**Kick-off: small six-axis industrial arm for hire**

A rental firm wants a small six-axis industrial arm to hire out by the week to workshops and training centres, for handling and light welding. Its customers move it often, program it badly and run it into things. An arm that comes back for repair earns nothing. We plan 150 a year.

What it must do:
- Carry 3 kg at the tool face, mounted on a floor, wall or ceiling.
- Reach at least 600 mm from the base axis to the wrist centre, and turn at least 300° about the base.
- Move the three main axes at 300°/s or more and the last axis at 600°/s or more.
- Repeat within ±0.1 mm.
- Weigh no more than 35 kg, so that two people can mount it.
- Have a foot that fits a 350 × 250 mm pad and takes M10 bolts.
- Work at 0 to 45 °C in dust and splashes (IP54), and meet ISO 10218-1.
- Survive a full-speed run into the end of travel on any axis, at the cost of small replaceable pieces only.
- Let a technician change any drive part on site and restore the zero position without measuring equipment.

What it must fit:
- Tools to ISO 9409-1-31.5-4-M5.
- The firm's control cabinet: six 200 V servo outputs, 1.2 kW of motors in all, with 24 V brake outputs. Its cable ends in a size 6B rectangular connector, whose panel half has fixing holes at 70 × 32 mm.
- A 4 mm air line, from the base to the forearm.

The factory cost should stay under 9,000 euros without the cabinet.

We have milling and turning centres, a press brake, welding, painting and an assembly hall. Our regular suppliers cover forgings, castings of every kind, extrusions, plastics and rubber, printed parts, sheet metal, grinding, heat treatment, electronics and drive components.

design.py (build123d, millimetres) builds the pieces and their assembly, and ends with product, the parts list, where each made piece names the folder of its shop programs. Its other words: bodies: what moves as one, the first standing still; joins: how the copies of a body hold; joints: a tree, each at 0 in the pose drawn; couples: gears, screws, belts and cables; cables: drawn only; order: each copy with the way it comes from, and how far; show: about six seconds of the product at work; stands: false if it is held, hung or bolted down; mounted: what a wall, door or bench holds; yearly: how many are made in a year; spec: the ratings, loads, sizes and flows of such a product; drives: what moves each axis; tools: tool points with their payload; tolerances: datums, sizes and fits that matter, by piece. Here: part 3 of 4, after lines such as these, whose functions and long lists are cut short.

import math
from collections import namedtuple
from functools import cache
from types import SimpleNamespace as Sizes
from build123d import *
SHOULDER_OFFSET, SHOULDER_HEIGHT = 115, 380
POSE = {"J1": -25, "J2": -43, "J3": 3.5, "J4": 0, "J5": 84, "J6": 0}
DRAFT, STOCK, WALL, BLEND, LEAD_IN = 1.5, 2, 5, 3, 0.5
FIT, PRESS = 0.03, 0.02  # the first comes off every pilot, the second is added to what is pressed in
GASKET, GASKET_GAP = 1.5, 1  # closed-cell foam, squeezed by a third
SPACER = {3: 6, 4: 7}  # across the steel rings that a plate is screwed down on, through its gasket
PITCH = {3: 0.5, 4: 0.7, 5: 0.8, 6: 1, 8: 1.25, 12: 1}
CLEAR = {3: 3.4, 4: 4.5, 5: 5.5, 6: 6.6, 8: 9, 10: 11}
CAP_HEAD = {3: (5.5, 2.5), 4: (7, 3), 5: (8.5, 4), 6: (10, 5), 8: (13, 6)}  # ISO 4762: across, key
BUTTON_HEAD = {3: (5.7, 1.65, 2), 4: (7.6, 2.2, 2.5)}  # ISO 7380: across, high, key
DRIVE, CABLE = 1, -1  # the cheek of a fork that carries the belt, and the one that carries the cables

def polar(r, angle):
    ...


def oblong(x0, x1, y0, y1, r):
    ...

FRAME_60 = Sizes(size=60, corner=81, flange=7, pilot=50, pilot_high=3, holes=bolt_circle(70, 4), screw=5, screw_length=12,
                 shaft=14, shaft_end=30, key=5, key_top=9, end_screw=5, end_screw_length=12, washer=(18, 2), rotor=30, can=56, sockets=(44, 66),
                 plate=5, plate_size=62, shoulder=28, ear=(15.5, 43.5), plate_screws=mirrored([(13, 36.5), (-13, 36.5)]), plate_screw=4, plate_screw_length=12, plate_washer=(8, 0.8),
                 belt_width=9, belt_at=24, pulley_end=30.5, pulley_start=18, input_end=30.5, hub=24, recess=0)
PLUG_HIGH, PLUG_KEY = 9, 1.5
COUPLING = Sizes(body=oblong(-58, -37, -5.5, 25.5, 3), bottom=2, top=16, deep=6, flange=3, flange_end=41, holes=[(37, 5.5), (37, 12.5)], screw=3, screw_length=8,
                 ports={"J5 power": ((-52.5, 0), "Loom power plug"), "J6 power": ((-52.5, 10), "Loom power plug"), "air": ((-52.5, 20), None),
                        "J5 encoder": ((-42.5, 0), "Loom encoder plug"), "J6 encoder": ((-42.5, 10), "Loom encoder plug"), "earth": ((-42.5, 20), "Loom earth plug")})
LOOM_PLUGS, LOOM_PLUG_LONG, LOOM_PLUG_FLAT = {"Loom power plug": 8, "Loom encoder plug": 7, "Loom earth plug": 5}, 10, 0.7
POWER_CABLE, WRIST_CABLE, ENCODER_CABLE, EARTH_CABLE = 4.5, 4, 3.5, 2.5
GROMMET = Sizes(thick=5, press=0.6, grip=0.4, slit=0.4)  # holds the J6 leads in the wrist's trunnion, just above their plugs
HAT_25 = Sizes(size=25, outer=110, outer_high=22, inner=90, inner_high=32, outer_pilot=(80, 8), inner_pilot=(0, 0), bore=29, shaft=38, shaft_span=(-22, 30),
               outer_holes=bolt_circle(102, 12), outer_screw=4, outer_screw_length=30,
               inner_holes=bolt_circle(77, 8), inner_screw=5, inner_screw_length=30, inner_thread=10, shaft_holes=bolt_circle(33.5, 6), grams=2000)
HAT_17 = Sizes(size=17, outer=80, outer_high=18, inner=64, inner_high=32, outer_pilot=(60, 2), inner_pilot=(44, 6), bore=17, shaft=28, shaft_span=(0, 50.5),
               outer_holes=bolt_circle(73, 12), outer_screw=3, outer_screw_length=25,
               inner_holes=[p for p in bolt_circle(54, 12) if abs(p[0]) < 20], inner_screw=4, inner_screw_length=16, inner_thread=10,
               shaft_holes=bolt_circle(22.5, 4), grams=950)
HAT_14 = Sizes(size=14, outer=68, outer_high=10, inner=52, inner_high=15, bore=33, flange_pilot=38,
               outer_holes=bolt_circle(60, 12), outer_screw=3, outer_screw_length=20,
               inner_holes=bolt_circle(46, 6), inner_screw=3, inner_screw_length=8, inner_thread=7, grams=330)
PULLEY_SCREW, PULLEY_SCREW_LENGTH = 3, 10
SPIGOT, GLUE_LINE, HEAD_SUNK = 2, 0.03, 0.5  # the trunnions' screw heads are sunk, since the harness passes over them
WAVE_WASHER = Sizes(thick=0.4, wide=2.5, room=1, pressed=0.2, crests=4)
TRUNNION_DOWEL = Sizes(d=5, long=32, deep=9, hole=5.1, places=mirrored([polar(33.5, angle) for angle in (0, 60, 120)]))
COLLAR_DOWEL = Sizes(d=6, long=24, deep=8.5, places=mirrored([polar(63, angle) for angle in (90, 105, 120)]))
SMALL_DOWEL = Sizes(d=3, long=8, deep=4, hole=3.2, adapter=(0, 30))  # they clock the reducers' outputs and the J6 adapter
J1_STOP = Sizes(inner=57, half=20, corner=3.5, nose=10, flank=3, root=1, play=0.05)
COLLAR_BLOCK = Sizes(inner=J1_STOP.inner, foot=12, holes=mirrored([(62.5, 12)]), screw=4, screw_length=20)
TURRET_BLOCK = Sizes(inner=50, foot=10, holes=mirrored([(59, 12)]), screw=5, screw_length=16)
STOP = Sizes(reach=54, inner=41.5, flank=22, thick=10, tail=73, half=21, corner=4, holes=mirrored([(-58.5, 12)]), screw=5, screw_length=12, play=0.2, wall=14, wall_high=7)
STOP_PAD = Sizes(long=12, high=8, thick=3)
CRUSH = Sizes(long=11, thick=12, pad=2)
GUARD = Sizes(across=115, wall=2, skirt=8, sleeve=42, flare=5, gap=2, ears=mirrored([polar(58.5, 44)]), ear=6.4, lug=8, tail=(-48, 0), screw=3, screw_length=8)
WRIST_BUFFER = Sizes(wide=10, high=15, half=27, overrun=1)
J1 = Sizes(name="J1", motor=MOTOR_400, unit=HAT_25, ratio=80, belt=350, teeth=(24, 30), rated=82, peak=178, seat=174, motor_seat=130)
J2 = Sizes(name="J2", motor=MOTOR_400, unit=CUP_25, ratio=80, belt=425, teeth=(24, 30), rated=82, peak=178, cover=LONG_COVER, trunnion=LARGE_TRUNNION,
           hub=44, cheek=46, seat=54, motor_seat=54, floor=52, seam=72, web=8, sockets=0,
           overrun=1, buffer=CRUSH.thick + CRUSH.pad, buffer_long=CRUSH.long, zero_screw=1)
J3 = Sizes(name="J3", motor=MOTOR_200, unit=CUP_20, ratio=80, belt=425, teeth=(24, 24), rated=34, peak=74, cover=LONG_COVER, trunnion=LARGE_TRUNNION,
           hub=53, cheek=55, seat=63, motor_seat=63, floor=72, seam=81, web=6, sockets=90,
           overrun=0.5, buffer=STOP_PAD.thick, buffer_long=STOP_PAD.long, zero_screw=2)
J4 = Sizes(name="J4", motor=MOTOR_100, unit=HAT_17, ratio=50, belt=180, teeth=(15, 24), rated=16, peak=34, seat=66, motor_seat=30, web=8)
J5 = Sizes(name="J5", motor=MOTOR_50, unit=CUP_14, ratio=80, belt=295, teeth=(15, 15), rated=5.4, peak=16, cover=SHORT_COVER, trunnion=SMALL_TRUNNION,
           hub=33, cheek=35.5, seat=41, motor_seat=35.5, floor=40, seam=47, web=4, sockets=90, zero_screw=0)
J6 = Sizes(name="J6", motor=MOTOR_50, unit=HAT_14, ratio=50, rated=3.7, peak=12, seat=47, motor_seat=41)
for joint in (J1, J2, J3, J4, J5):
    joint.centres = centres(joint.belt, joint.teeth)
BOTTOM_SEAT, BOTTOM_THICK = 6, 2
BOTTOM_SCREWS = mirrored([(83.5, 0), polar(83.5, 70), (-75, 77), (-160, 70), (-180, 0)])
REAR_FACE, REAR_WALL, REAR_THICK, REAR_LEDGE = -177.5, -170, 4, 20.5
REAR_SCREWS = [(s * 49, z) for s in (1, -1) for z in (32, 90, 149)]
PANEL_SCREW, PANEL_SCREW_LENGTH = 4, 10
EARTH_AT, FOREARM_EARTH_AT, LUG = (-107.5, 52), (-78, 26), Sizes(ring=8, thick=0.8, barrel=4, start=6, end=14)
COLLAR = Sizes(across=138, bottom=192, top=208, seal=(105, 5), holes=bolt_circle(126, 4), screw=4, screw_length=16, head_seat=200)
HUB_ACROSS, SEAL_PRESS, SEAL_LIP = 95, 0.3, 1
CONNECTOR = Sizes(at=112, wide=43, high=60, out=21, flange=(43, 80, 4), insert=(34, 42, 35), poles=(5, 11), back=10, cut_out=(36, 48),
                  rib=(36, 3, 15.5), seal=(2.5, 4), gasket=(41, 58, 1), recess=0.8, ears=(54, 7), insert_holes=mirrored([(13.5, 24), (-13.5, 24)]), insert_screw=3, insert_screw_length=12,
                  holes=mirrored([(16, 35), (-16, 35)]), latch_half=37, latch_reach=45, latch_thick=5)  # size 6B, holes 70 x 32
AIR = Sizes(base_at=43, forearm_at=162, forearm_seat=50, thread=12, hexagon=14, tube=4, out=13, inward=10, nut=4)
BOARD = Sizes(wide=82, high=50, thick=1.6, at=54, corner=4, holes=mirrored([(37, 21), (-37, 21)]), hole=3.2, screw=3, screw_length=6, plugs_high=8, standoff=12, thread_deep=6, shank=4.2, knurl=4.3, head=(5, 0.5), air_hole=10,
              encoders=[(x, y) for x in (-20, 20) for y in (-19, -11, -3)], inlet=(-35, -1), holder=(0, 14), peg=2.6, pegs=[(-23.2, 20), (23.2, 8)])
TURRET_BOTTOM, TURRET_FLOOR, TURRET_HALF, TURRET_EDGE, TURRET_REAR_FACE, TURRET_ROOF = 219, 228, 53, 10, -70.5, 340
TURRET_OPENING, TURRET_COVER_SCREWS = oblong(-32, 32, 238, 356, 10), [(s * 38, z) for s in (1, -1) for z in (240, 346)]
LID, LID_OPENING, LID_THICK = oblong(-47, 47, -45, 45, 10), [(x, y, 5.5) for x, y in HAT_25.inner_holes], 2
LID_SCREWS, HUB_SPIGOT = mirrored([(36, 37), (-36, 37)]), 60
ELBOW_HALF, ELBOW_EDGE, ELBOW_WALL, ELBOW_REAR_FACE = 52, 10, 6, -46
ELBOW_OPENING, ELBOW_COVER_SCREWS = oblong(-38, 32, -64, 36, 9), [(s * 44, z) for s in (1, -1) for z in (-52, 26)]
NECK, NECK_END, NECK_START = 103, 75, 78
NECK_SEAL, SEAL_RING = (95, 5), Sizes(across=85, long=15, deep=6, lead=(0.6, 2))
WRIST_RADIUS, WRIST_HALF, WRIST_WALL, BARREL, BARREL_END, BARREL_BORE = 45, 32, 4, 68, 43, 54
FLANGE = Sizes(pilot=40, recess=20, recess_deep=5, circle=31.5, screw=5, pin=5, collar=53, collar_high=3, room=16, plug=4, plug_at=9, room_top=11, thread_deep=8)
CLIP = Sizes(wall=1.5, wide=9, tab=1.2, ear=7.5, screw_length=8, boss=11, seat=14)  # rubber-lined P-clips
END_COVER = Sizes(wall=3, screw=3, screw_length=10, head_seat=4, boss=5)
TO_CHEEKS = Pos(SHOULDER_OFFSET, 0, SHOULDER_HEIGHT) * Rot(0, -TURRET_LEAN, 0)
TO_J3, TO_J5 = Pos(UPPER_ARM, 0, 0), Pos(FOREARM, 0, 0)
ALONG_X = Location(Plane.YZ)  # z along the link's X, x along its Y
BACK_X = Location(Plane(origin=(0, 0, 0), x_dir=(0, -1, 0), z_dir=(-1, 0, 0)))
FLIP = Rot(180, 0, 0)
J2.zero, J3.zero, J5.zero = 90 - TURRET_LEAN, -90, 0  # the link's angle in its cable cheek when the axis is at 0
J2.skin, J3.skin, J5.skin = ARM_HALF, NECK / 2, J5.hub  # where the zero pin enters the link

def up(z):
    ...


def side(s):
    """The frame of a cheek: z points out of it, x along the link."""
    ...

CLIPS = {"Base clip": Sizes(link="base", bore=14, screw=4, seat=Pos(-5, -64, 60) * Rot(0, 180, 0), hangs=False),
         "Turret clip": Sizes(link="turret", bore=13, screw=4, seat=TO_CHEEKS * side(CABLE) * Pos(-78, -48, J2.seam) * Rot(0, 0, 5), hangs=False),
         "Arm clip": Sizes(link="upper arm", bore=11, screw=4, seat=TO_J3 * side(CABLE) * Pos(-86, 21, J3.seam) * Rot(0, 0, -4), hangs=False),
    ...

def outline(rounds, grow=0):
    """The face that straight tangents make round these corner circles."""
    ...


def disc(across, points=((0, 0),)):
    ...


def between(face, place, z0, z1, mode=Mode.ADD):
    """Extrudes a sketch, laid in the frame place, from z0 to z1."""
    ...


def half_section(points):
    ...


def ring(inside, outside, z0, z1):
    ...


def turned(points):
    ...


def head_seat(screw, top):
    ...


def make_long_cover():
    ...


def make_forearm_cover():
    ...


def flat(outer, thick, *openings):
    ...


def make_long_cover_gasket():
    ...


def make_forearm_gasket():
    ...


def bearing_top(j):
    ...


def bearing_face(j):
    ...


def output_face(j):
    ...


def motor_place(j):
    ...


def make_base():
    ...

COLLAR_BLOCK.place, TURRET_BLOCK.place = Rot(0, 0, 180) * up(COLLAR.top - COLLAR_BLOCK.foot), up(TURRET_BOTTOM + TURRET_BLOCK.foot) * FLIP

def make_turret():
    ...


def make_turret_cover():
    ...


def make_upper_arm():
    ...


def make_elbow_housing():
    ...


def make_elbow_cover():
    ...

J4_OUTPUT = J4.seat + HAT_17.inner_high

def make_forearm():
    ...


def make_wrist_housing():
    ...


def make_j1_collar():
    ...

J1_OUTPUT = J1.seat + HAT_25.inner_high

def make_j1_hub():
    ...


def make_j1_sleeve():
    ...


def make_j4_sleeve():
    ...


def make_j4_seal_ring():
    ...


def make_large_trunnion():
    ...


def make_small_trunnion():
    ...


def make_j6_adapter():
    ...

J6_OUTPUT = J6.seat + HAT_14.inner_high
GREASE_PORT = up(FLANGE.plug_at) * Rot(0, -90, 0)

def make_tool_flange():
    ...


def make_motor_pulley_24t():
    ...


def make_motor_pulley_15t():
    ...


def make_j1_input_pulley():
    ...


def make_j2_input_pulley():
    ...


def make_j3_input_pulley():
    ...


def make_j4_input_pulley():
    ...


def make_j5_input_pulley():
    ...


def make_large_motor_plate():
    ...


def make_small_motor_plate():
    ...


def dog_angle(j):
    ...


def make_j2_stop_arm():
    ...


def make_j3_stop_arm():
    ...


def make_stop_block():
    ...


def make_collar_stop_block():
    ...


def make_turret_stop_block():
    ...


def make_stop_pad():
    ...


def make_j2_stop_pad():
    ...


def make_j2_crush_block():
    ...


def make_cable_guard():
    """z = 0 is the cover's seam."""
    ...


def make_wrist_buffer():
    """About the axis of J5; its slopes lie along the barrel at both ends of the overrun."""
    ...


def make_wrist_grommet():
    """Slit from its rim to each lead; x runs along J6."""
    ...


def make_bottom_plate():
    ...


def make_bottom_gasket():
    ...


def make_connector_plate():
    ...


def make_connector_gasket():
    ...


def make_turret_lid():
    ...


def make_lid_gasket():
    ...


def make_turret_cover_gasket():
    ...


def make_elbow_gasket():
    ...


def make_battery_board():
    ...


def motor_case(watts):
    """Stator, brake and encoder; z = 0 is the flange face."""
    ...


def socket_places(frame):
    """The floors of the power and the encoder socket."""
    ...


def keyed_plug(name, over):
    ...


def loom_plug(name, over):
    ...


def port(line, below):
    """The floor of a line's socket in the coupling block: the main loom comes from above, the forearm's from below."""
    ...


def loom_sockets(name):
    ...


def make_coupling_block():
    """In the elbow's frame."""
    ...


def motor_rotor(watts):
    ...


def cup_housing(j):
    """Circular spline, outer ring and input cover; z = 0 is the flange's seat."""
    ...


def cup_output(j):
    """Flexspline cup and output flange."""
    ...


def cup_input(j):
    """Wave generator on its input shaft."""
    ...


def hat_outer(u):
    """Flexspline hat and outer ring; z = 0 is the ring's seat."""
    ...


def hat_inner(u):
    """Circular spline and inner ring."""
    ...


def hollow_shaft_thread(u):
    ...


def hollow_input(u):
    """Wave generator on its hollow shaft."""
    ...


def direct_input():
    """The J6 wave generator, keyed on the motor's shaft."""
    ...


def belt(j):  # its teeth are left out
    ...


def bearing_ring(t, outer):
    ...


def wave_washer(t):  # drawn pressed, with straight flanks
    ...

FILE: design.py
def lip_seal(shaft, outside, wide):
    r, case = shaft / 2, (outside + SEAL_PRESS) / 2
    return turned([(r + 0.5, 0), (case, 0), (case, wide), (r + 0.5, wide), (r + 0.5, wide - 1), (r - SEAL_LIP / 2, wide / 2), (r + 0.5, 1)])


def spacer(d):
    return flat(disc(SPACER[d]), GASKET_GAP, disc(d + 0.3))


def make_standoff():
    b, (head, sunk), floor = BOARD, BOARD.head, BOARD.standoff - BOARD.thread_deep
    return turned([(0, 0), (head / 2, 0), (head / 2, sunk), (b.knurl / 2, sunk), (b.knurl / 2, REAR_THICK - 1), (b.shank / 2, REAR_THICK),
                   (b.shank / 2, b.standoff), (b.screw / 2, b.standoff), (b.screw / 2, floor), (0, floor)])


@cache
def screw(head, d, length, washer=(0, 0)):
    """z = 0 is the face that bears on the work; the length counts from under the head."""
    across, high, key = BUTTON_HEAD[d] if head == "button" else (0, 0, d / 2) if head == "set" else (CAP_HEAD[d][0], d, CAP_HEAD[d][1])
    r, tip, base = d / 2, 0.12 * d, washer[1]
    top, length = base + high, length - base
    rim = {"cap": [(across / 2, base), (across / 2, top - 0.1 * d), (across / 2 - 0.1 * d, top)], "set": [],
           "button": [(across / 2, 0), (across / 2, 0.15 * high), (0.42 * across, 0.6 * high), (0.25 * across, high)]}[head]
    with BuildPart() as piece:
        with BuildSketch(Plane.XZ):
            Polygon((0, -length), (r - tip, -length), (r, tip - length), (r, 0), *([(washer[0] / 2, 0), (washer[0] / 2, base)] if base else []), *rim, (0, top), align=None)
        revolve(axis=Axis.Z)
        with BuildSketch(Plane.XY.offset(top)):
            RegularPolygon(key / 2, 6, major_radius=False)
        extrude(amount=-0.55 * (high or d), mode=Mode.SUBTRACT)
    return piece.part


def dowel(pin):
    return turned(ring(0, pin.d + PRESS / 2, 0, pin.long))  # m6


def clip_centre(name):
    bore = CLIPS[name].bore
    return bore / 2 + CLIP.ear, bore / 2 + CLIP.wall


def p_clip(name):
    """z = 0 is the outer face of its ear."""
    clip, centre = CLIPS[name], clip_centre(name)
    with BuildPart() as piece:
        with BuildSketch():
            Circle(CLIP.wide / 2)
            Rectangle(CLIP.wide, centre[0], align=(Align.CENTER, Align.MIN))
            Circle(CLEAR[clip.screw] / 2, mode=Mode.SUBTRACT)
        extrude(amount=CLIP.tab)
        between(disc(clip.bore + 2 * CLIP.wall - 0.2, [centre]) - disc(clip.bore, [centre]), ALONG_X, -CLIP.wide / 2, CLIP.wide / 2)
    return piece.part


def make_earth_lug():
    with BuildPart() as lug:
        with BuildSketch():
            Circle(LUG.ring / 2)
            Rectangle(LUG.end, LUG.barrel, align=(Align.MAX, Align.CENTER))
            Circle(CLEAR[PANEL_SCREW] / 2, mode=Mode.SUBTRACT)
        extrude(amount=LUG.thick)
        between(disc(LUG.barrel, [(0, LUG.barrel / 2 + 0.2)]), ALONG_X, -LUG.end, -LUG.start)
    return lug.part


def make_air_fitting():
    with BuildPart() as fitting:
        revolve(half_section([(AIR.tube / 2, -AIR.inward), (AIR.thread / 2, -AIR.inward), (AIR.thread / 2, 0), (AIR.hexagon / 2 - 1, 0), (AIR.hexagon / 2 - 1, AIR.out - 2), (AIR.tube / 2 + 1, AIR.out - 2),
                              (AIR.tube / 2 + 1, 4), (AIR.tube / 2, 4)]), Axis.Z)
        with BuildSketch():
            RegularPolygon(AIR.hexagon / 2, 6, major_radius=False)
            Circle(AIR.thread / 2 - 1, mode=Mode.SUBTRACT)
        extrude(amount=7)
    return fitting.part


def make_bulkhead_nut():
    with BuildPart() as nut:
        with BuildSketch():
            RegularPolygon(AIR.hexagon / 2 + 1.5, 6, major_radius=False)
            Circle(AIR.thread / 2, mode=Mode.SUBTRACT)
        extrude(amount=AIR.nut)
    return nut.part


def make_release_collar():
    r = AIR.tube / 2
    return turned([(r, 4), (r + 1, 4), (r + 1, AIR.out - 1), (r + 3.5, AIR.out - 1), (r + 3.5, AIR.out + 3), (r, AIR.out + 3)])


def make_connector_housing():
    c = CONNECTOR
    with BuildPart() as housing:
        with BuildSketch():
            RectangleRounded(*c.flange[:2], 4)
            add(disc(CLEAR[PANEL_SCREW], c.holes), mode=Mode.SUBTRACT)
        extrude(amount=c.flange[2])
        with BuildSketch():
            RectangleRounded(c.wide, c.high, 5)
        extrude(amount=c.out)
        with Locations(up(c.rib[2])):
            Box(c.wide + 2, *c.rib[:2])
        with BuildSketch():
            RectangleRounded(*c.insert[:2], 2)
        extrude(amount=c.out, mode=Mode.SUBTRACT)
        with BuildSketch():
            RectangleRounded(c.gasket[0] + 0.4, c.gasket[1] + 0.4, 3)
        extrude(amount=c.recess, mode=Mode.SUBTRACT)
        between(disc(c.insert_screw, c.insert_holes), Location(), c.out - 8, c.out, Mode.SUBTRACT)
    return housing.part


def make_flange_gasket():
    c = CONNECTOR
    with BuildSketch() as frame:
        RectangleRounded(*c.gasket[:2], 3)
        RectangleRounded(*c.cut_out, 2, mode=Mode.SUBTRACT)
    return flat(frame.sketch, c.gasket[2])


def make_connector_seal():
    c, (wide, high) = CONNECTOR, CONNECTOR.seal
    mouth = oblong(-c.wide / 2, c.wide / 2, -c.high / 2, c.high / 2, 5)
    return flat(outline(mouth), high, outline(mouth, -wide))


def make_connector_insert():
    c = CONNECTOR
    with BuildPart() as insert:
        with BuildSketch(Plane.XY.offset(-c.back)):
            RectangleRounded(*c.insert[:2], 2)
        extrude(amount=c.insert[2] + c.back)
        with BuildSketch(Plane.XY.offset(c.out)):
            RectangleRounded(c.insert[0], c.ears[0], 2)
            add(disc(CLEAR[c.insert_screw], c.insert_holes), mode=Mode.SUBTRACT)
        extrude(amount=c.ears[1])
        with BuildSketch(Plane.XY.offset(c.insert[2])):
            with GridLocations(6, 3.5, *c.poles):
                Circle(1.1)
        extrude(amount=-6, mode=Mode.SUBTRACT)
    return insert.part


def make_connector_latch():
    c = CONNECTOR
    half, bar = c.latch_half, 13
    with BuildPart() as latch:
        with BuildSketch(Plane.YZ.offset(c.wide / 2)) as bow:
            with Locations((0, 1)):
                Rectangle(2 * half, c.latch_reach - 1, align=(Align.CENTER, Align.MIN))
            fillet(bow.vertices().group_by(Axis.Y)[0], 13)
            with Locations((0, bar)):
                RectangleRounded(2 * (half - c.latch_thick), 2 * c.latch_reach, 5, align=(Align.CENTER, Align.MIN), mode=Mode.SUBTRACT)
            fillet(bow.vertices().group_by(Axis.Y)[-1], 2)
        extrude(amount=9)
    return latch.part


# ================================================================ Where the links stand
BASE = Location()
TURRET = Rot(0, 0, POSE["J1"])
ARM = TURRET * Pos(SHOULDER_OFFSET, 0, SHOULDER_HEIGHT) * Rot(0, POSE["J2"] - 90, 0)
ELBOW = ARM * TO_J3 * Rot(0, 90 + POSE["J3"], 0)
FORE = ELBOW * Rot(POSE["J4"], 0, 0)
WRIST = FORE * TO_J5 * Rot(0, POSE["J5"], 0)
TOOL = WRIST * Rot(POSE["J6"], 0, 0)
AXES = {"J1": J1, "J2": J2, "J3": J3, "J4": J4, "J5": J5, "J6": J6}
FORKS = {"J2": J2, "J3": J3, "J5": J5}
LINKS = ["base", "turret", "upper arm", "elbow", "forearm", "wrist", "flange"]
FRAMES = dict(zip(LINKS, (BASE, TURRET, ARM, ELBOW, FORE, WRIST, TOOL)))
J2.fork, J3.fork, J5.fork = TURRET * TO_CHEEKS, ARM * TO_J3, FORE * TO_J5
J2.link, J3.link, J5.link = ARM, ELBOW, WRIST
J1.axis, J4.axis, J6.axis = BASE, ELBOW * ALONG_X * Rot(0, 0, 90), WRIST * ALONG_X
J1.sockets, J4.sockets, J6.sockets = 180, -90, 0

for joint in FORKS.values():
    joint.axis, joint.far = joint.fork * side(DRIVE), joint.fork * side(CABLE)
for joint, fixed, moving in zip(AXES.values(), LINKS, LINKS[1:]):
    joint.on, joint.moves = fixed, moving
    joint.drive = joint.axis * up(joint.motor_seat)
    joint.plate_at = joint.drive * motor_place(joint) if joint is not J6 else joint.drive
    joint.motor_at = joint.plate_at * Rot(0, 0, joint.sockets)
J4_UNIT = ELBOW * ALONG_X * up(J4_OUTPUT) * FLIP
J4_RING = FORE * ALONG_X * up(J4_OUTPUT) * FLIP
PANEL = BACK_X * up(GASKET_GAP - REAR_FACE)
PANEL_FACE = PANEL * up(REAR_THICK)
SOCKET_AT = PANEL_FACE * Pos(0, CONNECTOR.at)
STANDOFFS = PANEL_FACE * Pos(0, BOARD.at) * Rot(0, 180, 0)
BOARD_AT = STANDOFFS * up(BOARD.standoff)
EARTHS = [Pos(*EARTH_AT, J1.motor_seat + FRAME_60.plate) * FLIP, J5.far * Pos(*FOREARM_EARTH_AT, J5.seam)]
FITTINGS = [PANEL_FACE * Pos(0, AIR.base_at), FORE * FLIP * Pos(AIR.forearm_at, 0, AIR.forearm_seat)]
for clip in CLIPS.values():
    clip.screw_at = FRAMES[clip.link] * clip.seat * up(CLIP.tab)
    clip.place = clip.screw_at * Rot(0, 180, 0) if clip.hangs else clip.screw_at * up(-CLIP.tab)
SEAMS = {name: [j.fork * side(s) * up(j.seam) for s in (CABLE, DRIVE)] for name, j in FORKS.items()}
for joint in AXES.values():
    joint.plugs = [joint.motor_at * place for place in socket_places(joint.motor.frame)]
J1.blocks = [COLLAR_BLOCK.place, TURRET * TURRET_BLOCK.place]
J1.pads = [J1.blocks[1] * Rot(0, 0, s * J1_STOP.flank) * Pos(J1_STOP.inner + STOP_PAD.long / 2, 0, TURRET_BLOCK.foot + J1_STOP.nose - STOP_PAD.high / 2 - 0.5) * Rot(-90 * s, 0, 0) for s in (1, -1)]
for joint in (J2, J3):
    joint.block = joint.far * up(bearing_face(joint))
    joint.stop_arm = joint.link * side(CABLE) * up(bearing_top(joint) + joint.trunnion.flange_high)
    joint.pads = [joint.stop_arm * Rot(0, 0, s * dog_angle(joint)) * Pos(STOP.inner + joint.buffer_long / 2, -s * joint.buffer, STOP_PAD.high / 2) * Rot(-90 * s, 0, 0) for s in (1, -1)]
    joint.guard = joint.far * up(joint.seam)

# ================================================================ Screws
Screws = namedtuple("Screws", "head d length washer body places")
SCREWS = {}


def screws(name, body, place, points, d, length, head="cap", washer=(0, 0)):
    SCREWS[name] = Screws(head, d, length, washer, body, [place * Pos(*p) for p in points])


def flipped(points):
    return [(x, -y) for x, y in points]


for name, j in AXES.items():
    f, centre = j.motor.frame, [(0, 0)]
    screws(f"{name} motor screw", j.on, j.plate_at * up(-f.flange) * FLIP, flipped(f.holes), f.screw, f.screw_length)
    screws(f"{name} motor shaft screw", f"{name} rotor", j.plate_at * up(f.shaft_end + 0.5), centre, f.end_screw, f.end_screw_length, washer=f.washer)
    if j is not J6:
        screws(f"{name} plate screw", j.on, j.plate_at * (up(f.plate) if name in FORKS else FLIP), f.plate_screws, f.plate_screw, f.plate_screw_length, washer=f.plate_washer)
    if name in FORKS:
        u, t, c = j.unit, j.trunnion, j.cover
        screws(f"{name} pulley screw", f"{name} input", j.drive * up(f.shaft_end + 0.5), centre, f.end_screw, f.end_screw_length, washer=f.washer)
        screws(f"{name} case screw", j.on, j.axis * up(j.seat + u.flange), u.case_holes, u.case_screw, u.case_screw_length)
        screws(f"{name} output screw", j.moves, j.link * side(CABLE) * up(j.web - output_face(j)), u.output_holes, u.output_screw, u.output_screw_length)
        screws(f"{name} trunnion screw", j.moves, j.link * side(CABLE) * up(head_seat(t.screw, bearing_top(j) + t.flange_high + t.stop_arm)), t.holes, t.screw, t.screw_length)
        if t.stop_arm:
            screws(f"{name} stop block screw", j.on, j.block * up(head_seat(STOP.screw, STOP.thick)), STOP.holes, STOP.screw, STOP.screw_length)
            screws(f"{name} guard screw", j.on, j.guard, [GUARD.tail, *[(x, y, GUARD.wall) for x, y in GUARD.ears]], GUARD.screw, GUARD.screw_length, "button")
        for word, seam in zip(("cable", "belt"), SEAMS[name]):
            screws(f"{name} {word} cover screw", j.on, seam * up(c.head_seat), c.screws, c.screw, c.screw_length)
for name, j in (("J1", J1), ("J4", J4)):
    screws(f"{name} pulley screw", f"{name} input", j.drive * up(j.motor.frame.pulley_start) * FLIP, j.unit.shaft_holes, PULLEY_SCREW, PULLEY_SCREW_LENGTH)
screws("J1 case screw", "base", up(J1.seat + HAT_25.outer_high), HAT_25.outer_holes, HAT_25.outer_screw, HAT_25.outer_screw_length)
screws("J1 output screw", "turret", TURRET * up(TURRET_FLOOR), HAT_25.inner_holes, HAT_25.inner_screw, HAT_25.inner_screw_length)
screws("J4 case screw", "elbow", ELBOW * BACK_X * up(J4.web - J4.seat), HAT_17.inner_holes, HAT_17.inner_screw, HAT_17.inner_screw_length)
screws("J4 output screw", "forearm", J4_RING * up(HAT_17.outer_high), HAT_17.outer_holes, HAT_17.outer_screw, HAT_17.outer_screw_length)
screws("J6 case screw", "wrist", J6.axis * up(J6.seat + HAT_14.outer_high), HAT_14.outer_holes, HAT_14.outer_screw, HAT_14.outer_screw_length)
screws("J6 output screw", "flange", TOOL * ALONG_X * up(J6_OUTPUT + FLANGE.collar_high), HAT_14.inner_holes, HAT_14.inner_screw, HAT_14.inner_screw_length)
screws("Grease plug", "flange", TOOL * ALONG_X * up(J6_OUTPUT) * GREASE_PORT * up(FLANGE.pilot / 2 - 0.3), [(0, 0)], FLANGE.plug, 5, "set")
screws("Collar screw", "base", up(COLLAR.head_seat), COLLAR.holes, COLLAR.screw, COLLAR.screw_length)
for name, body, place, b in zip(("Collar stop screw", "Turret stop screw"), LINKS, J1.blocks, (COLLAR_BLOCK, TURRET_BLOCK)):
    screws(name, body, place * up(head_seat(b.screw, b.foot)), b.holes, b.screw, b.screw_length)
for name, body, place in zip(("Earth screw", "Forearm earth screw"), ("base", "forearm"), EARTHS):
    screws(name, body, place * up(LUG.thick), [(0, 0)], PANEL_SCREW, 8, washer=FRAME_60.plate_washer)
screws("Coupling block screw", "elbow", ELBOW * BACK_X * up(COUPLING.flange - ELBOW_REAR_FACE), [(-y, z) for y, z in COUPLING.holes], COUPLING.screw, COUPLING.screw_length)
screws("Bottom plate screw", "base", up(BOTTOM_SEAT - GASKET_GAP - BOTTOM_THICK) * FLIP, BOTTOM_SCREWS, PANEL_SCREW, PANEL_SCREW_LENGTH, "button")
screws("Connector plate screw", "base", PANEL_FACE, REAR_SCREWS, PANEL_SCREW, PANEL_SCREW_LENGTH, "button")
screws("Connector screw", "base", SOCKET_AT * up(CONNECTOR.flange[2]), CONNECTOR.holes, PANEL_SCREW, 8)
screws("Insert screw", "base", SOCKET_AT * up(CONNECTOR.out + CONNECTOR.ears[1]), CONNECTOR.insert_holes, CONNECTOR.insert_screw, CONNECTOR.insert_screw_length)
screws("Board screw", "base", BOARD_AT * up(BOARD.thick), BOARD.holes, BOARD.screw, BOARD.screw_length)
screws("Lid screw", "turret", TURRET * up(TURRET_ROOF + GASKET_GAP + LID_THICK), LID_SCREWS, END_COVER.screw, 8, "button")
screws("Turret cover screw", "turret", TURRET * BACK_X * up(END_COVER.head_seat - TURRET_REAR_FACE), TURRET_COVER_SCREWS, END_COVER.screw, END_COVER.screw_length)
screws("Elbow cover screw", "elbow", ELBOW * BACK_X * up(END_COVER.head_seat - ELBOW_REAR_FACE), ELBOW_COVER_SCREWS, END_COVER.screw, END_COVER.screw_length)
for name, clip in CLIPS.items():
    screws(f"{name} screw", clip.link, clip.screw_at, [(0, 0)], clip.screw, CLIP.screw_length)


def driven_in(name):
    s = SCREWS[name]
    return [place * screw(s.head, s.d, s.length, s.washer) for place in s.places]


if __name__ == "__main__":
    long_cover, long_gasket, forearm_cover, forearm_gasket = make_long_cover(), make_long_cover_gasket(), make_forearm_cover(), make_forearm_gasket()
    large_plate, small_plate, pulley_24, pulley_15 = make_large_motor_plate(), make_small_motor_plate(), make_motor_pulley_24t(), make_motor_pulley_15t()
    trunnion, latch, lug = make_large_trunnion(), make_connector_latch(), make_earth_lug()
    block, pad, crush_block, crush_pad, guard = make_stop_block(), make_stop_pad(), make_j2_crush_block(), make_j2_stop_pad(), make_cable_guard()
    fitting, release_collar, standoff = make_air_fitting(), make_release_collar(), make_standoff()
    assembly = Compound(children=[
        BASE * make_base(),  # Base-1
        TURRET * make_turret(),  # Turret-1
        ARM * make_upper_arm(),  # Upper arm-1
        ELBOW * make_elbow_housing(),  # Elbow housing-1
        FORE * make_forearm(),  # Forearm-1
        WRIST * make_wrist_housing(),  # Wrist housing-1
        TOOL * ALONG_X * up(J6_OUTPUT) * make_tool_flange(),  # Tool flange-1
        *[seam * long_cover for seam in SEAMS["J2"] + SEAMS["J3"]],  # Long cover
        *[seam * long_gasket for seam in SEAMS["J2"] + SEAMS["J3"]],  # Long cover gasket
        *[seam * forearm_cover for seam in SEAMS["J5"]],  # Forearm cover
        *[seam * forearm_gasket for seam in SEAMS["J5"]],  # Forearm gasket
        TURRET * make_turret_cover(),  # Turret cover-1
        TURRET * BACK_X * up(-TURRET_REAR_FACE) * make_turret_cover_gasket(),  # Turret cover gasket-1
        TURRET * up(TURRET_ROOF + GASKET_GAP) * make_turret_lid(),  # Turret lid-1
        TURRET * up(TURRET_ROOF) * make_lid_gasket(),  # Lid gasket-1
        ELBOW * make_elbow_cover(),  # Elbow cover-1
        ELBOW * ALONG_X * up(ELBOW_REAR_FACE - GASKET) * make_elbow_gasket(),  # Elbow gasket-1
        up(BOTTOM_SEAT - GASKET_GAP - BOTTOM_THICK) * make_bottom_plate(),  # Bottom plate-1
        up(BOTTOM_SEAT - GASKET) * make_bottom_gasket(),  # Bottom gasket-1
        PANEL * make_connector_plate(),  # Connector plate-1
        BACK_X * up(-REAR_FACE) * make_connector_gasket(),  # Connector gasket-1
        SOCKET_AT * make_connector_housing(),  # Connector housing-1
        SOCKET_AT * make_flange_gasket(),  # Flange gasket-1
        SOCKET_AT * make_connector_insert(),  # Connector insert-1
        SOCKET_AT * up(CONNECTOR.out) * make_connector_seal(),  # Connector seal-1
        *[SOCKET_AT * Rot(0, 0, turn) * latch for turn in (0, 180)],  # Connector latch
        *[place * fitting for place in FITTINGS],  # Air fitting
        *[place * release_collar for place in FITTINGS],  # Release collar
        PANEL * Pos(0, AIR.base_at, -AIR.nut) * make_bulkhead_nut(),  # Bulkhead nut-1
        *[Pos(*p, BOTTOM_SEAT - GASKET_GAP) * spacer(PANEL_SCREW) for p in BOTTOM_SCREWS],  # Bottom spacer
        *[PANEL * Pos(*p, -GASKET_GAP) * spacer(PANEL_SCREW) for p in REAR_SCREWS],  # Rear spacer
        *[TURRET * Pos(*p, TURRET_ROOF) * spacer(END_COVER.screw) for p in LID_SCREWS],  # Lid spacer
        *[place * lug for place in EARTHS],  # Earth lug
        BOARD_AT * make_battery_board(),  # Battery board-1
        *[STANDOFFS * Pos(*p) * standoff for p in BOARD.holes],  # Standoff
        BASE * make_j1_collar(),  # J1 collar-1
        *[Pos(*p, COLLAR.bottom - COLLAR_DOWEL.deep) * dowel(COLLAR_DOWEL) for p in COLLAR_DOWEL.places],  # Collar dowel
        up(COLLAR.top - COLLAR.seal[1]) * lip_seal(HUB_ACROSS, *COLLAR.seal),  # J1 lip seal-1
        TURRET * make_j1_hub(),  # J1 hub-1
        TURRET * up(J1_OUTPUT) * make_j1_sleeve(),  # J1 sleeve-1
        up(J1.seat) * hat_outer(HAT_25),  # J1 reducer housing-1
        TURRET * up(J1.seat) * hat_inner(HAT_25),  # J1 reducer output-1
        up(J1.seat) * hollow_input(HAT_25),  # J1 wave generator-1
        J2.axis * up(J2.seat) * cup_housing(J2),  # J2 reducer housing-1
        ARM * side(DRIVE) * up(J2.seat) * cup_output(J2),  # J2 reducer output-1
        J2.axis * up(J2.seat) * cup_input(J2),  # J2 wave generator-1
        J3.axis * up(J3.seat) * cup_housing(J3),  # J3 reducer housing-1
        ELBOW * side(DRIVE) * up(J3.seat) * cup_output(J3),  # J3 reducer output-1
        J3.axis * up(J3.seat) * cup_input(J3),  # J3 wave generator-1
        J4_UNIT * hat_inner(HAT_17),  # J4 reducer housing-1
        J4_RING * hat_outer(HAT_17),  # J4 reducer output-1
        J4_UNIT * hollow_input(HAT_17),  # J4 wave generator-1
        FORE * ALONG_X * up(J4_OUTPUT + HAT_17.outer_pilot[1]) * make_j4_sleeve(),  # J4 sleeve-1
        ELBOW * ALONG_X * up(NECK_END - NECK_SEAL[1]) * lip_seal(SEAL_RING.across, *NECK_SEAL),  # J4 lip seal-1
        FORE * ALONG_X * up(NECK_START + SEAL_RING.deep - SEAL_RING.long) * make_j4_seal_ring(),  # J4 seal ring-1
        J5.axis * up(J5.seat) * cup_housing(J5),  # J5 reducer housing-1
        WRIST * side(DRIVE) * up(J5.seat) * cup_output(J5),  # J5 reducer output-1
        J5.axis * up(J5.seat) * cup_input(J5),  # J5 wave generator-1
        J6.drive * make_j6_adapter(),  # J6 adapter-1
        J6.axis * up(J6.seat) * hat_outer(HAT_14),  # J6 reducer housing-1
        TOOL * ALONG_X * up(J6.seat) * hat_inner(HAT_14),  # J6 reducer output-1
        J6.axis * up(J6.seat) * direct_input(),  # J6 wave generator-1
        J1.motor_at * motor_case(J1.motor.watts),  # J1 motor-1
        J1.motor_at * motor_rotor(J1.motor.watts),  # J1 motor rotor-1
        J2.motor_at * motor_case(J2.motor.watts),  # J2 motor-1
        J2.motor_at * motor_rotor(J2.motor.watts),  # J2 motor rotor-1
        J3.motor_at * motor_case(J3.motor.watts),  # J3 motor-1
        J3.motor_at * motor_rotor(J3.motor.watts),  # J3 motor rotor-1
        J4.motor_at * motor_case(J4.motor.watts),  # J4 motor-1
        J4.motor_at * motor_rotor(J4.motor.watts),  # J4 motor rotor-1
        J5.motor_at * motor_case(J5.motor.watts),  # J5 motor-1
        J5.motor_at * motor_rotor(J5.motor.watts),  # J5 motor rotor-1
        J6.motor_at * motor_case(J6.motor.watts),  # J6 motor-1
        J6.motor_at * motor_rotor(J6.motor.watts),  # J6 motor rotor-1
        *[j.plugs[0] * keyed_plug("Power plug", PRESS) for j in AXES.values()],  # Power plug
        *[j.plugs[1] * keyed_plug("Encoder plug", PRESS) for j in AXES.values()],  # Encoder plug
        WRIST * side(CABLE) * up(J5.hub - SPIGOT + LEAD_IN) * make_wrist_grommet(),  # Wrist grommet-1
        ELBOW * make_coupling_block(),  # Coupling block-1
        *[ELBOW * place * loom_plug("Loom power plug", PRESS) for place in loom_sockets("Loom power plug")],  # Loom power plug
        *[ELBOW * place * loom_plug("Loom encoder plug", PRESS) for place in loom_sockets("Loom encoder plug")],  # Loom encoder plug
        *[ELBOW * place * loom_plug("Loom earth plug", PRESS) for place in loom_sockets("Loom earth plug")],  # Loom earth plug
        *[j.plate_at * large_plate for j in (J1, J2, J3)],  # Large motor plate
        *[j.plate_at * small_plate for j in (J4, J5)],  # Small motor plate
        *[j.motor_at * pulley_24 for j in (J1, J2, J3)],  # Motor pulley 24T
        *[j.motor_at * pulley_15 for j in (J4, J5)],  # Motor pulley 15T
        J1.drive * make_j1_input_pulley(),  # J1 input pulley-1
        J1.drive * belt(J1),  # J1 belt-1
        J2.drive * make_j2_input_pulley(),  # J2 input pulley-1
        J2.drive * belt(J2),  # J2 belt-1
        J3.drive * make_j3_input_pulley(),  # J3 input pulley-1
        J3.drive * belt(J3),  # J3 belt-1
        J4.drive * make_j4_input_pulley(),  # J4 input pulley-1
        J4.drive * belt(J4),  # J4 belt-1
        J5.drive * make_j5_input_pulley(),  # J5 input pulley-1
        J5.drive * belt(J5),  # J5 belt-1
        *[j.link * side(CABLE) * up(j.hub) * trunnion for j in (J2, J3)],  # Large trunnion
        *[j.link * side(CABLE) * Pos(*p, j.hub - TRUNNION_DOWEL.deep) * dowel(TRUNNION_DOWEL) for j in (J2, J3) for p in TRUNNION_DOWEL.places],  # Trunnion dowel
        *[j.link * side(DRIVE) * Pos(*j.unit.dowel, output_face(j) - SMALL_DOWEL.deep) * dowel(SMALL_DOWEL) for j in FORKS.values()],  # Output dowel
        J6.axis * Pos(*SMALL_DOWEL.adapter, BARREL_END - SMALL_DOWEL.deep - 1) * dowel(SMALL_DOWEL),  # Adapter dowel-1
        WRIST * side(CABLE) * up(J5.hub) * make_small_trunnion(),  # Small trunnion-1
        J2.far * up(bearing_top(J2) - J2.trunnion.wide) * bearing_ring(J2.trunnion, False),  # J2 bearing inner ring-1
        J2.far * up(bearing_top(J2) - J2.trunnion.wide) * bearing_ring(J2.trunnion, True),  # J2 bearing outer ring-1
        J2.far * up(bearing_top(J2) - J2.trunnion.wide - WAVE_WASHER.room) * wave_washer(J2.trunnion),  # J2 wave washer-1
        J3.far * up(bearing_top(J3) - J3.trunnion.wide) * bearing_ring(J3.trunnion, False),  # J3 bearing inner ring-1
        J3.far * up(bearing_top(J3) - J3.trunnion.wide) * bearing_ring(J3.trunnion, True),  # J3 bearing outer ring-1
        J3.far * up(bearing_top(J3) - J3.trunnion.wide - WAVE_WASHER.room) * wave_washer(J3.trunnion),  # J3 wave washer-1
        J5.far * up(bearing_top(J5) - J5.trunnion.wide) * bearing_ring(J5.trunnion, False),  # J5 bearing inner ring-1
        J5.far * up(bearing_top(J5) - J5.trunnion.wide) * bearing_ring(J5.trunnion, True),  # J5 bearing outer ring-1
        J5.far * up(bearing_top(J5) - J5.trunnion.wide - WAVE_WASHER.room) * wave_washer(J5.trunnion),  # J5 wave washer-1
        J1.blocks[0] * make_collar_stop_block(),  # Collar stop block-1
        J1.blocks[1] * make_turret_stop_block(),  # Turret stop block-1
        J2.stop_arm * make_j2_stop_arm(),  # J2 stop arm-1
        J3.stop_arm * make_j3_stop_arm(),  # J3 stop arm-1
        *[j.block * block for j in (J2, J3)],  # Stop block
        *[place * pad for place in J1.pads + J3.pads],  # Stop pad
        *[place * crush_block for place in J2.pads],  # J2 crush block
        *[place * up(CRUSH.thick) * crush_pad for place in J2.pads],  # J2 stop pad
        *[j.guard * guard for j in (J2, J3)],  # Cable guard
        J5.far * up(-WRIST_BUFFER.wide / 2) * make_wrist_buffer(),  # Wrist buffer-1
        CLIPS["Base clip"].place * p_clip("Base clip"),  # Base clip-1
        CLIPS["Turret clip"].place * p_clip("Turret clip"),  # Turret clip-1
        CLIPS["Arm clip"].place * p_clip("Arm clip"),  # Arm clip-1
        CLIPS["Elbow clip"].place * p_clip("Elbow clip"),  # Elbow clip-1
        CLIPS["Loom clip"].place * p_clip("Loom clip"),  # Loom clip-1
        CLIPS["Forearm clip"].place * p_clip("Forearm clip"),  # Forearm clip-1
        CLIPS["Wrist clip"].place * p_clip("Wrist clip"),  # Wrist clip-1
        *driven_in("Arm clip screw"),  # Arm clip screw
        *driven_in("Base clip screw"),  # Base clip screw
        *driven_in("Board screw"),  # Board screw
        *driven_in("Bottom plate screw"),  # Bottom plate screw
        *driven_in("Collar screw"),  # Collar screw
        *driven_in("Collar stop screw"),  # Collar stop screw
        *driven_in("Connector plate screw"),  # Connector plate screw
        *driven_in("Connector screw"),  # Connector screw
        *driven_in("Coupling block screw"),  # Coupling block screw
        *driven_in("Earth screw"),  # Earth screw
        *driven_in("Elbow clip screw"),  # Elbow clip screw
        *driven_in("Elbow cover screw"),  # Elbow cover screw
        *driven_in("Forearm clip screw"),  # Forearm clip screw
        *driven_in("Forearm earth screw"),  # Forearm earth screw
        *driven_in("Grease plug"),  # Grease plug
        *driven_in("Insert screw"),  # Insert screw
        *driven_in("J1 case screw"),  # J1 case screw
        *driven_in("J1 motor screw"),  # J1 motor screw
        *driven_in("J1 motor shaft screw"),  # J1 motor shaft screw
        *driven_in("J1 output screw"),  # J1 output screw
        *driven_in("J1 plate screw"),  # J1 plate screw
        *driven_in("J1 pulley screw"),  # J1 pulley screw
        *driven_in("J2 belt cover screw"),  # J2 belt cover screw
        *driven_in("J2 cable cover screw"),  # J2 cable cover screw
        *driven_in("J2 case screw"),  # J2 case screw
        *driven_in("J2 guard screw"),  # J2 guard screw
        *driven_in("J2 motor screw"),  # J2 motor screw
        *driven_in("J2 motor shaft screw"),  # J2 motor shaft screw
        *driven_in("J2 output screw"),  # J2 output screw
        *driven_in("J2 plate screw"),  # J2 plate screw
        *driven_in("J2 pulley screw"),  # J2 pulley screw
        *driven_in("J2 stop block screw"),  # J2 stop block screw
        *driven_in("J2 trunnion screw"),  # J2 trunnion screw
        *driven_in("J3 belt cover screw"),  # J3 belt cover screw
        *driven_in("J3 cable cover screw"),  # J3 cable cover screw
        *driven_in("J3 case screw"),  # J3 case screw
        *driven_in("J3 guard screw"),  # J3 guard screw
        *driven_in("J3 motor screw"),  # J3 motor screw
        *driven_in("J3 motor shaft screw"),  # J3 motor shaft screw
        *driven_in("J3 output screw"),  # J3 output screw
        *driven_in("J3 plate screw"),  # J3 plate screw
        *driven_in("J3 pulley screw"),  # J3 pulley screw
        *driven_in("J3 stop block screw"),  # J3 stop block screw
        *driven_in("J3 trunnion screw"),  # J3 trunnion screw
        *driven_in("J4 case screw"),  # J4 case screw
        *driven_in("J4 motor screw"),  # J4 motor screw
        *driven_in("J4 motor shaft screw"),  # J4 motor shaft screw
        *driven_in("J4 output screw"),  # J4 output screw
        *driven_in("J4 plate screw"),  # J4 plate screw
        *driven_in("J4 pulley screw"),  # J4 pulley screw
        *driven_in("J5 belt cover screw"),  # J5 belt cover screw
        *driven_in("J5 cable cover screw"),  # J5 cable cover screw
        *driven_in("J5 case screw"),  # J5 case screw
        *driven_in("J5 motor screw"),  # J5 motor screw
        *driven_in("J5 motor shaft screw"),  # J5 motor shaft screw
        *driven_in("J5 output screw"),  # J5 output screw
        *driven_in("J5 plate screw"),  # J5 plate screw
        *driven_in("J5 pulley screw"),  # J5 pulley screw
        *driven_in("J5 trunnion screw"),  # J5 trunnion screw
        *driven_in("J6 case screw"),  # J6 case screw
        *driven_in("J6 motor screw"),  # J6 motor screw
        *driven_in("J6 motor shaft screw"),  # J6 motor shaft screw
        *driven_in("J6 output screw"),  # J6 output screw
        *driven_in("Lid screw"),  # Lid screw
        *driven_in("Loom clip screw"),  # Loom clip screw
        *driven_in("Turret clip screw"),  # Turret clip screw
        *driven_in("Turret cover screw"),  # Turret cover screw
        *driven_in("Turret stop screw"),  # Turret stop screw
        *driven_in("Wrist clip screw"),  # Wrist clip screw
    ])


# ================================================================ Harness
def way(place, x=0, y=0, z=1):
    return [round(v, 5) for v in (place * Pos(x, y, z)).position - place.position]


def spot(place, x=0, y=0, z=0):
    return [round(v, 3) for v in (place * Pos(x, y, z)).position]


def on(body, place, *points):
    return [(body, (place * Pos(*p)).position) for p in points]


def through(name, *along):
    """Points on the axis of a clip."""
    return on(CLIPS[name].link, CLIPS[name].place, *[(x, *clip_centre(name)) for x in along])


def loop(j, s):
    """A half turn round the axis, on the guard, and down through its sleeve. It opens and closes as the link swings."""
    z = j.seam + 8
    return on(j.on, j.far, (35, 33 * s, z), (35, -9 * s, z), (-7, -9 * s, z))


# The middle of the main loom, corner by corner. In the base it first runs round the front, so that the rear panel comes out by 100 for a change of the cell.
TRUNK = {"base": [*on("base", BASE, (-70, 50, 50), (20, 52, 50), (58, 22, 50), (58, -22, 50)), *through("Base clip", -30, 45), *on("base", BASE, (-50, 0, 42), (0, 0, 42))],
         "turret": [*on("turret", TURRET, (0, 0, 238), (50, -20, 256)), *through("Turret clip", -44, 20), *loop(J2, -1)],
         "upper arm": [*on("upper arm", ARM, (0, -18, 0), (70, -18, 44), (112, -24, 50), (124, -86, 44)), *through("Arm clip", -30, 20), *loop(J3, 1)],
         "elbow": [*on("elbow", ELBOW, (0, -28, 0), (-24, -29.5, -19)), *through("Elbow clip", -22, 10)]}
# The middle of the forearm's loom: from the coupling block to its clip, round under the elbow's roof, through J4, and once round that axis to the next clip.
FOREARM_LOOM = [*on("elbow", ELBOW, (-12, 8, -14.5)), *through("Loom clip", -28.5, 36), *on("elbow", ELBOW, (33.5, 22, 50), (-27, 22, 50), (-28, 0, 0), (20, 0, 0)),
                *on("forearm", FORE, (121, 0, 0), (117, -7, 32), (116, 28, 32), (116, 28, -32)), *through("Forearm clip", -37, 4)]
# Each line's place in the bundle (radius, angle). The 12, 10, 8 and 6 lines pack to 15, 13.8, 11.8 and 10.5, and are drawn as their clips squeeze them.
INNER_SIX = ["earth", "air", "J5 power", "J5 encoder", "J6 power", "J6 encoder"]
LINES = [*INNER_SIX, "J4 power", "J4 encoder", "J3 power", "J3 encoder", "J2 power", "J2 encoder"]
LANES = {"base": [(2.5, 200), (5, 315), (1.9, 100), (5.2, 120), (1.6, 285), (5.2, 275), (5, 355), (5.2, 240), (4.7, 160), (5.2, 85), (4.7, 40), (5.2, 205)],
         "turret": [(1.9, 135), (4.5, 325), (4.5, 100), (4.7, 145), (1.2, 270), (4.7, 280), (4.5, 15), (4.7, 240), (4.2, 195), (4.7, 55)],
         "upper arm": [(4.2, 130), (3.5, 320), (3.5, 85), (3.7, 165), (0.4, 180), (3.7, 265), (3.5, 25), (3.7, 215)],
         **dict.fromkeys(("elbow", "forearm"), [(0, 0), *[(3, 72 * k - 75) for k in range(5)]])}
# At J5 the two J6 leads lie one over the other as clock springs, drawn nearly unwound: they bend, and don't twist.
# level: over the fork's middle; sweep: degrees from the first corner to the last; rise: radius, degrees before the socket and level of the corners that lead down to it
SPIRAL = Sizes(start=-90, step=45, outer=28.5, inner=18.5, level=(55.4, 51.6), sweep=(585, 765),
               rise=([(12, 84, 53), (8, 30, 47), (6.5, 0, 39.7)], [(10.5, 84, 51.4), (7.3, 33, 46), (6.5, 0, 40)]))
BEND = 16  # the radius that the lines are laid to


def lane(path, line):
    """The corners of one line in a bundle."""
    legs, number, out = [(b[1] - a[1]).normalized() for a, b in zip(path, path[1:])], LINES.index(line), []
    level = Vector(0, 0, 1).cross(legs[0]).normalized()
    for (body, point), arrive, leave in zip(path, legs[:1] + legs, legs + legs[-1:]):
        if number < len(LANES[body]):
            radius, angle = LANES[body][number]
        mitre = lambda v: v.dot(leave) / (1 + arrive.dot(leave))
        offset = level.rotate(Axis((0, 0, 0), arrive), angle) * radius
        out.append((body, point + offset - arrive * mitre(offset)))
        level -= (arrive + leave) * mitre(level)
    return out


def run_to(link, line, corners_in=None):
    """A line's lane in the main loom, as far as a link or so many corners into it."""
    before = sum(len(TRUNK[name]) for name in LINKS[:LINKS.index(link)])
    return lane(sum(TRUNK.values(), []), line)[:before + (corners_in or len(TRUNK[link]))]


def gauge(line):
    name, _, kind = line.partition(" ")
    if kind == "power":
        return POWER_CABLE if AXES[name].motor.frame is FRAME_60 else WRIST_CABLE, "orange rubber"
    return {"encoder": (ENCODER_CABLE, "green rubber"), "earth": (EARTH_CABLE, "#9ac81e rubber"), "air": (AIR.tube, "blue plastic")}[kind or name]


def cable(d, finish, path):
    """Rounds the corners of a path, as far as its legs allow."""
    legs = [b[1] - a[1] for a, b in zip(path, path[1:])]
    wanted = [0, *[max(BEND, 4 * d) * math.tan(math.radians(a.get_angle(b)) / 2) for a, b in zip(legs, legs[1:])], 0]
    room = [min(1, (leg.length - 0.2) / max(a + b, 0.01)) for leg, a, b in zip(legs, wanted, wanted[1:])]
    cut = [w * min(a, b) for w, a, b in zip(wanted, [1] + room, room + [1])]
    points = []
    for k, leg in enumerate(legs):
        heading = leg.normalized()
        ends = [(path[k][0], path[k][1] + heading * cut[k]), (path[k + 1][0], path[k + 1][1] - heading * cut[k + 1])]
        if (ends[1][1] - ends[0][1]).length < 2:
            ends = ends[:1] if k == 0 else ends[1:]
        points += [[body, [round(v, 2) for v in point], [round(v, 4) for v in heading]] for body, point in ends if not points or math.dist(tuple(point), points[-1][1]) > 0.1]
    return {"d": d, "finish": finish, "through": points}


def round_the_motor(start):
    """From the rear panel to the far side of the J1 motor."""
    _, y, z = start
    x = -144 if y < 0 else -149
    return on("base", BASE, start, (x, y, z), (x, 50, z))


def at_port(line, below):
    """The end of a line at the coupling block, and the corner in front of it."""
    return on("elbow", ELBOW * port(line, below), (0, 0, LOOM_PLUG_LONG if COUPLING.ports[line][1] else COUPLING.deep), (0, 0, LOOM_PLUG_LONG + (3.5 if below else 3.2) * gauge(line)[0]))


def to_coupling(line):
    """A line of the main loom, from the base through the elbow's clip and over into the block."""
    *before, (_, last) = run_to("elbow", line)
    end, corner = at_port(line, False)
    upward = Vector(way(ELBOW))
    return [*before, ("elbow", last + upward * upward.dot(corner[1] - last)), corner, end]


def from_coupling(line, onward):
    return cable(*gauge(line), at_port(line, True) + lane(FOREARM_LOOM, line) + onward)


def spiral(encoder):
    """From the wrist's clip round J5, and down through the grommet to a plug of the J6 motor."""
    s, plug = SPIRAL, J6.plugs[encoder] * up(PLUG_HIGH)
    x, y, _ = (J5.far.inverse() * plug).position
    turns = [(*polar(s.outer + (s.inner - s.outer) * k / s.sweep[encoder], s.start + k), s.level[encoder]) for k in range(0, s.sweep[encoder] + 1, s.step)]
    down = [(*polar(r, math.degrees(math.atan2(y, x)) - before), z) for r, before, z in s.rise[encoder]]
    return on("forearm", J5.far, *turns) + on("wrist", J5.far, *down) + on("wrist", plug, (0, 0, GROMMET.thick + 1), (0, 0, 0))

def motor_cables(k, encoder):
    name, j = list(AXES.items())[k]
    line, plug = f"{name} {('power', 'encoder')[encoder]}", j.plugs[encoder] * up(PLUG_HIGH)
    start = spot(BOARD_AT, *BOARD.encoders[k], BOARD.thick + BOARD.plugs_high) if encoder else spot(SOCKET_AT, 0, 5.5 * k - 17, -CONNECTOR.back)
    out, onward = lambda z, y=0, x=0: on(j.on, plug, (x, y, z)), []
    if j is J1:
        z = plug.position.Z + 4
        way_on = on("base", BASE, (30, 50, z), (30, 18, z), (-28, 18, z)) + out(20) + out(0)
    elif j is J2:
        aside, (_, y, _), run = -24 if encoder else 28, (TURRET.inverse() * plug).position, run_to("base", line)
        way_on = run + [("turret", run[-1][1] + Vector(0, 0, 202))] + on("turret", TURRET, (-17, y + aside, 245)) + out(20, 0, aside) + out(20) + out(0)
    elif j is J3:
        way_on = run_to("upper arm", line, 1) + on(j.on, ARM, (75, (ARM.inverse() * plug).position.Y, 58)) + out(18) + out(0)
    elif j is J4:
        x = (ELBOW.inverse() * plug).position.X
        way_on = run_to("upper arm", line) + on("elbow", ELBOW, (x / 3, -42, 0)) + out(12.5) + out(0)
    elif j is J5:
        way_on, onward = to_coupling(line), on("forearm", FORE, (117, -41, 24), (131, -38, 42.5)) + out(12.5) + out(0)
    else:
        x, y = clip_centre("Wrist clip")
        stacked = on("forearm", CLIPS["Wrist clip"].place, *[(along, x, y + (1.5, -1.75)[encoder]) for along in (18, -10)])
        way_on, onward = to_coupling(line), on("forearm", FORE, (117, -45, 29), (140, -52, 22)) + stacked + spiral(encoder)
    return [cable(*gauge(line), round_the_motor(start) + way_on), *([from_coupling(line, onward)] if onward else [])]


def harness():
    earth, signals = spot(SOCKET_AT, -11, 14, -CONNECTOR.back), spot(SOCKET_AT, 11, -17, -CONNECTOR.back)
    inlet = spot(BOARD_AT, *BOARD.inlet, BOARD.thick + BOARD.plugs_high)
    at_lug = lambda k, *outs: on(("base", "forearm")[k], EARTHS[k], *[(-LUG.end - x, 0, LUG.barrel / 2) for x in outs])
    _, y, z = at_lug(0, 0)[0][1]
    return [*[each for k in range(6) for encoder in (0, 1) for each in motor_cables(k, encoder)],
            cable(4, "grey rubber", on("base", BASE, signals, (-144, *signals[1:]), (-144, *inlet[1:]), inlet)),
            cable(*gauge("earth"), on("base", BASE, earth, (-156, *earth[1:]), (-156, y - 10, 62), (-136, y + 4, 62), (-132, y, z)) + at_lug(0, 0)),
            cable(*gauge("earth"), at_lug(0, 0, 14) + on("base", BASE, (-135, y - 8, 70)) + to_coupling("earth")),
            from_coupling("earth", on("forearm", FORE, (117, -46, 28)) + at_lug(1, 20, 0)),
            cable(*gauge("air"), round_the_motor(spot(FITTINGS[0], z=-AIR.inward)) + to_coupling("air")),
            from_coupling("air", on("forearm", FORE, (117, -42, 28), (150, -44, 28), (150, -44, -26), (AIR.forearm_at, 0, -26)) + on("forearm", FITTINGS[1], (0, 0, -AIR.inward)))]


# ================================================================ Pieces
WHITE, BLACK = "#d4d7dc paint", "#141418 paint"
MADE = {
    # The foundry heat treats the castings to T6 before they are machined; that step is not listed
    ("aluminium A356", BLACK): ["Base"],
    ("aluminium A356", WHITE): ["Turret", "Upper arm", "Elbow housing", "Forearm", "Wrist housing"],
    ("ABS", WHITE): ["Long cover", "Forearm cover"],
    ("PA12", WHITE): ["Turret cover", "Elbow cover"],
    ("PA12", "white plastic"): ["Cable guard"],
    ("aluminium 6061-T6", BLACK): ["J1 collar"],
    ("aluminium 6061-T6", WHITE): ["J6 adapter"],
    ("aluminium 6061-T6", "aluminium"): ["Large trunnion", "Small trunnion", "Motor pulley 24T", "Motor pulley 15T", *[f"J{k} input pulley" for k in range(1, 6)]],
    ("steel C45", "blackened steel"): ["Tool flange", "J1 hub", "J4 seal ring"],
    ("mild steel S235", "zinc steel"): ["Large motor plate", "Small motor plate", "Bottom plate"],
    ("structural steel S355", "zinc steel"): ["J2 stop arm", "J3 stop arm", "Stop block"],
    # bought quenched and tempered, 900 MPa
    ("alloy steel 42CrMo4", "blackened steel"): ["Collar stop block", "Turret stop block"],
    ("aluminium 1050-H14", "aluminium"): ["J2 crush block"],
    # 90 Shore A, the grommet 60
    ("rubber NBR", "black rubber"): ["Stop pad", "J2 stop pad", "Wrist buffer", "Wrist grommet"],
    ("mild steel S235", BLACK): ["Connector plate"],
    ("aluminium 5052-H32", WHITE): ["Turret lid"],
    ("acetal (POM)", "white plastic"): ["J1 sleeve", "J4 sleeve"],
    # closed-cell EPDM, self-adhesive on one side
    ("foam", "black rubber"): ["Long cover gasket", "Forearm gasket", "Turret cover gasket", "Lid gasket", "Elbow gasket", "Bottom gasket", "Connector gasket"],
    ("FR4", "green plastic"): ["Battery board"]}
J1.plate, J2.plate, J3.plate, J4.plate, J5.plate, J6.plate = (*[f"Large motor plate-{k}" for k in (1, 2, 3)], "Small motor plate-1", "Small motor plate-2", "J6 adapter-1")
J1.pulley, J2.pulley, J3.pulley, J4.pulley, J5.pulley = *[f"Motor pulley 24T-{k}" for k in (1, 2, 3)], "Motor pulley 15T-1", "Motor pulley 15T-2"
J2.stub, J3.stub, J5.stub = "Large trunnion-1", "Large trunnion-2", "Small trunnion-1"
J2.casting, J3.casting, J5.casting = "Turret-1", "Upper arm-1", "Forearm-1"
J2.covers, J3.covers = ([(f"Long cover-{k}", f"Long cover gasket-{k}") for k in pair] for pair in ((1, 2), (3, 4)))
J5.covers = [(f"Forearm cover-{k}", f"Forearm gasket-{k}") for k in (1, 2)]


def threads(d, points, z0, z1, male=False):
    return [{"male": male, "d": d, "pitch": PITCH[d], "from": [x, y, z0], "to": [x, y, z1]} for x, y in points]


def bought(what, material, finish, grams, **more):
    return {"bought": what, "material": material, "finish": finish, "grams": round(grams, 1), **more}


# Screws and dowels are set with thread lock, which also seals the holes that go through.
# The covers' screws have a nylon patch instead and take 0.4 N m at most, which their plastic seats bear.
def screw_piece(name, s):
    if s.washer[0]:
        return bought(f"socket cap screw M{s.d}x{s.length} 12.9 with captive washer {s.washer[0]} x {s.washer[1]}, thread lock", "steel", "blackened steel",
                      0.0078 * screw(s.head, s.d, s.length, s.washer).volume, threads=threads(s.d, [(0, 0)], 0, s.washer[1] - s.length, True))
    return {"bought": f"{dict(cap='ISO4762', button='ISO7380', set='ISO4026')[s.head]} M{s.d}x{s.length}", "finish": {"J6 case screw": WHITE, "Insert screw": "zinc steel"}.get(name, "blackened steel")}


def axis_pieces(name, j):
    m, f, u, centre = j.motor, j.motor.frame, j.unit, [(0, 0)]
    motor = f"{name} AC servo motor {m.watts} W 200 V, {m.torque} N m, 6000 rpm, {f.size} frame, with shaft seal, 24 V holding brake {m.torque} N m and 17-bit multi-turn absolute encoder"
    reducer = f"{name} strain wave reducer size {u.size}, ratio {j.ratio}, {'hollow, ' * hasattr(u, 'shaft')}{'short, ' * (u.size == 14)}sealed, with crossed roller output bearing"
    if name in FORKS:
        end = f.shaft_end + j.motor_seat - j.seat
        tapped_parts = {"reducer output": threads(u.output_screw, u.output_holes, -u.length, u.output_thick - u.length - 1),
                        "wave generator": threads(f.end_screw, centre, end, end - f.end_screw_length)}
    else:
        tapped_parts = {"reducer housing" if j is J4 else "reducer output": threads(u.inner_screw, u.inner_holes, u.inner_high, u.inner_high - u.inner_thread),
                        "wave generator": threads(PULLEY_SCREW, u.shaft_holes, *hollow_shaft_thread(u)) if j is not J6 else []}
    pieces = {f"{name} motor": bought(motor, "steel", "black paint", 0.8 * m.grams),
              f"{name} motor rotor": bought(motor, "steel", "steel", 0.2 * m.grams, threads=threads(f.end_screw, centre, f.shaft_end, f.shaft_end - f.end_screw_length))}
    for part, share in zip(("reducer housing", "reducer output", "wave generator"), (0.68, 0.16, 0.16) if name in FORKS else (0.45, 0.37, 0.18)):
        pieces[f"{name} {part}"] = bought(reducer, "steel", WHITE if (j, part) == (J6, "reducer housing") else "blackened steel" if part == "reducer output" else "steel",
                                          share * u.grams, threads=tapped_parts.get(part, []))
    if j is not J6:
        pieces[f"{name} belt"] = bought(f"toothed belt HTD {j.belt}-5M-{f.belt_width}, 5 mm pitch, glass cord", "rubber CR", "black rubber", j.belt * f.belt_width / 240)
    if name in FORKS:
        t = j.trunnion
        for part in ("inner", "outer"):
            pieces[f"{name} bearing {part} ring"] = bought(f"{name} ball bearing {t.bearing}-2RS, {t.journal} x {t.outside} x {t.wide}", "bearing steel 100Cr6", "steel", t.grams / 2)
        pieces[f"{name} wave washer"] = bought(f"wave washer for a {t.outside} bore, {WAVE_WASHER.thick} thick, 2.5 high when free", "spring steel", "steel", t.outside / 40, flexible=True)
    return pieces


CONNECTOR_NAME = "heavy-duty connector size 6B, 55 poles 250 V 10 A and earth, bulkhead housing with its gasket and two latches"
FITTING_NAME = "push-in bulkhead union M12x1 for 4 mm air tube"
PIECES = {
    **{name: {"folder": name.lower().replace(" ", "_"), "material": material, "finish": finish} for (material, finish), names in MADE.items() for name in names},
    **{piece: entry for name, j in AXES.items() for piece, entry in axis_pieces(name, j).items()},
    **{name: screw_piece(name, s) for name, s in SCREWS.items()},
    "Connector housing": bought(CONNECTOR_NAME, "aluminium A380", "#4a4d52 paint", 110,
                                threads=threads(CONNECTOR.insert_screw, CONNECTOR.insert_holes, CONNECTOR.out, CONNECTOR.out - 8)),
    "Connector seal": bought(CONNECTOR_NAME, "rubber NBR", "black rubber", 2),
    "Flange gasket": bought(CONNECTOR_NAME, "rubber NBR", "black rubber", 0.8),
    "Connector insert": bought(CONNECTOR_NAME, "PC", "#b4b2a8 plastic", 70),
    "Connector latch": bought(CONNECTOR_NAME, "PC", "#74797e plastic", 14),
    "Air fitting": bought(FITTING_NAME, "brass", "nickel", 16, threads=threads(AIR.thread, [(0, 0)], 0, -AIR.inward, True)),
    "Release collar": bought(FITTING_NAME, "acetal (POM)", "#1c3f9e plastic", 0.5),
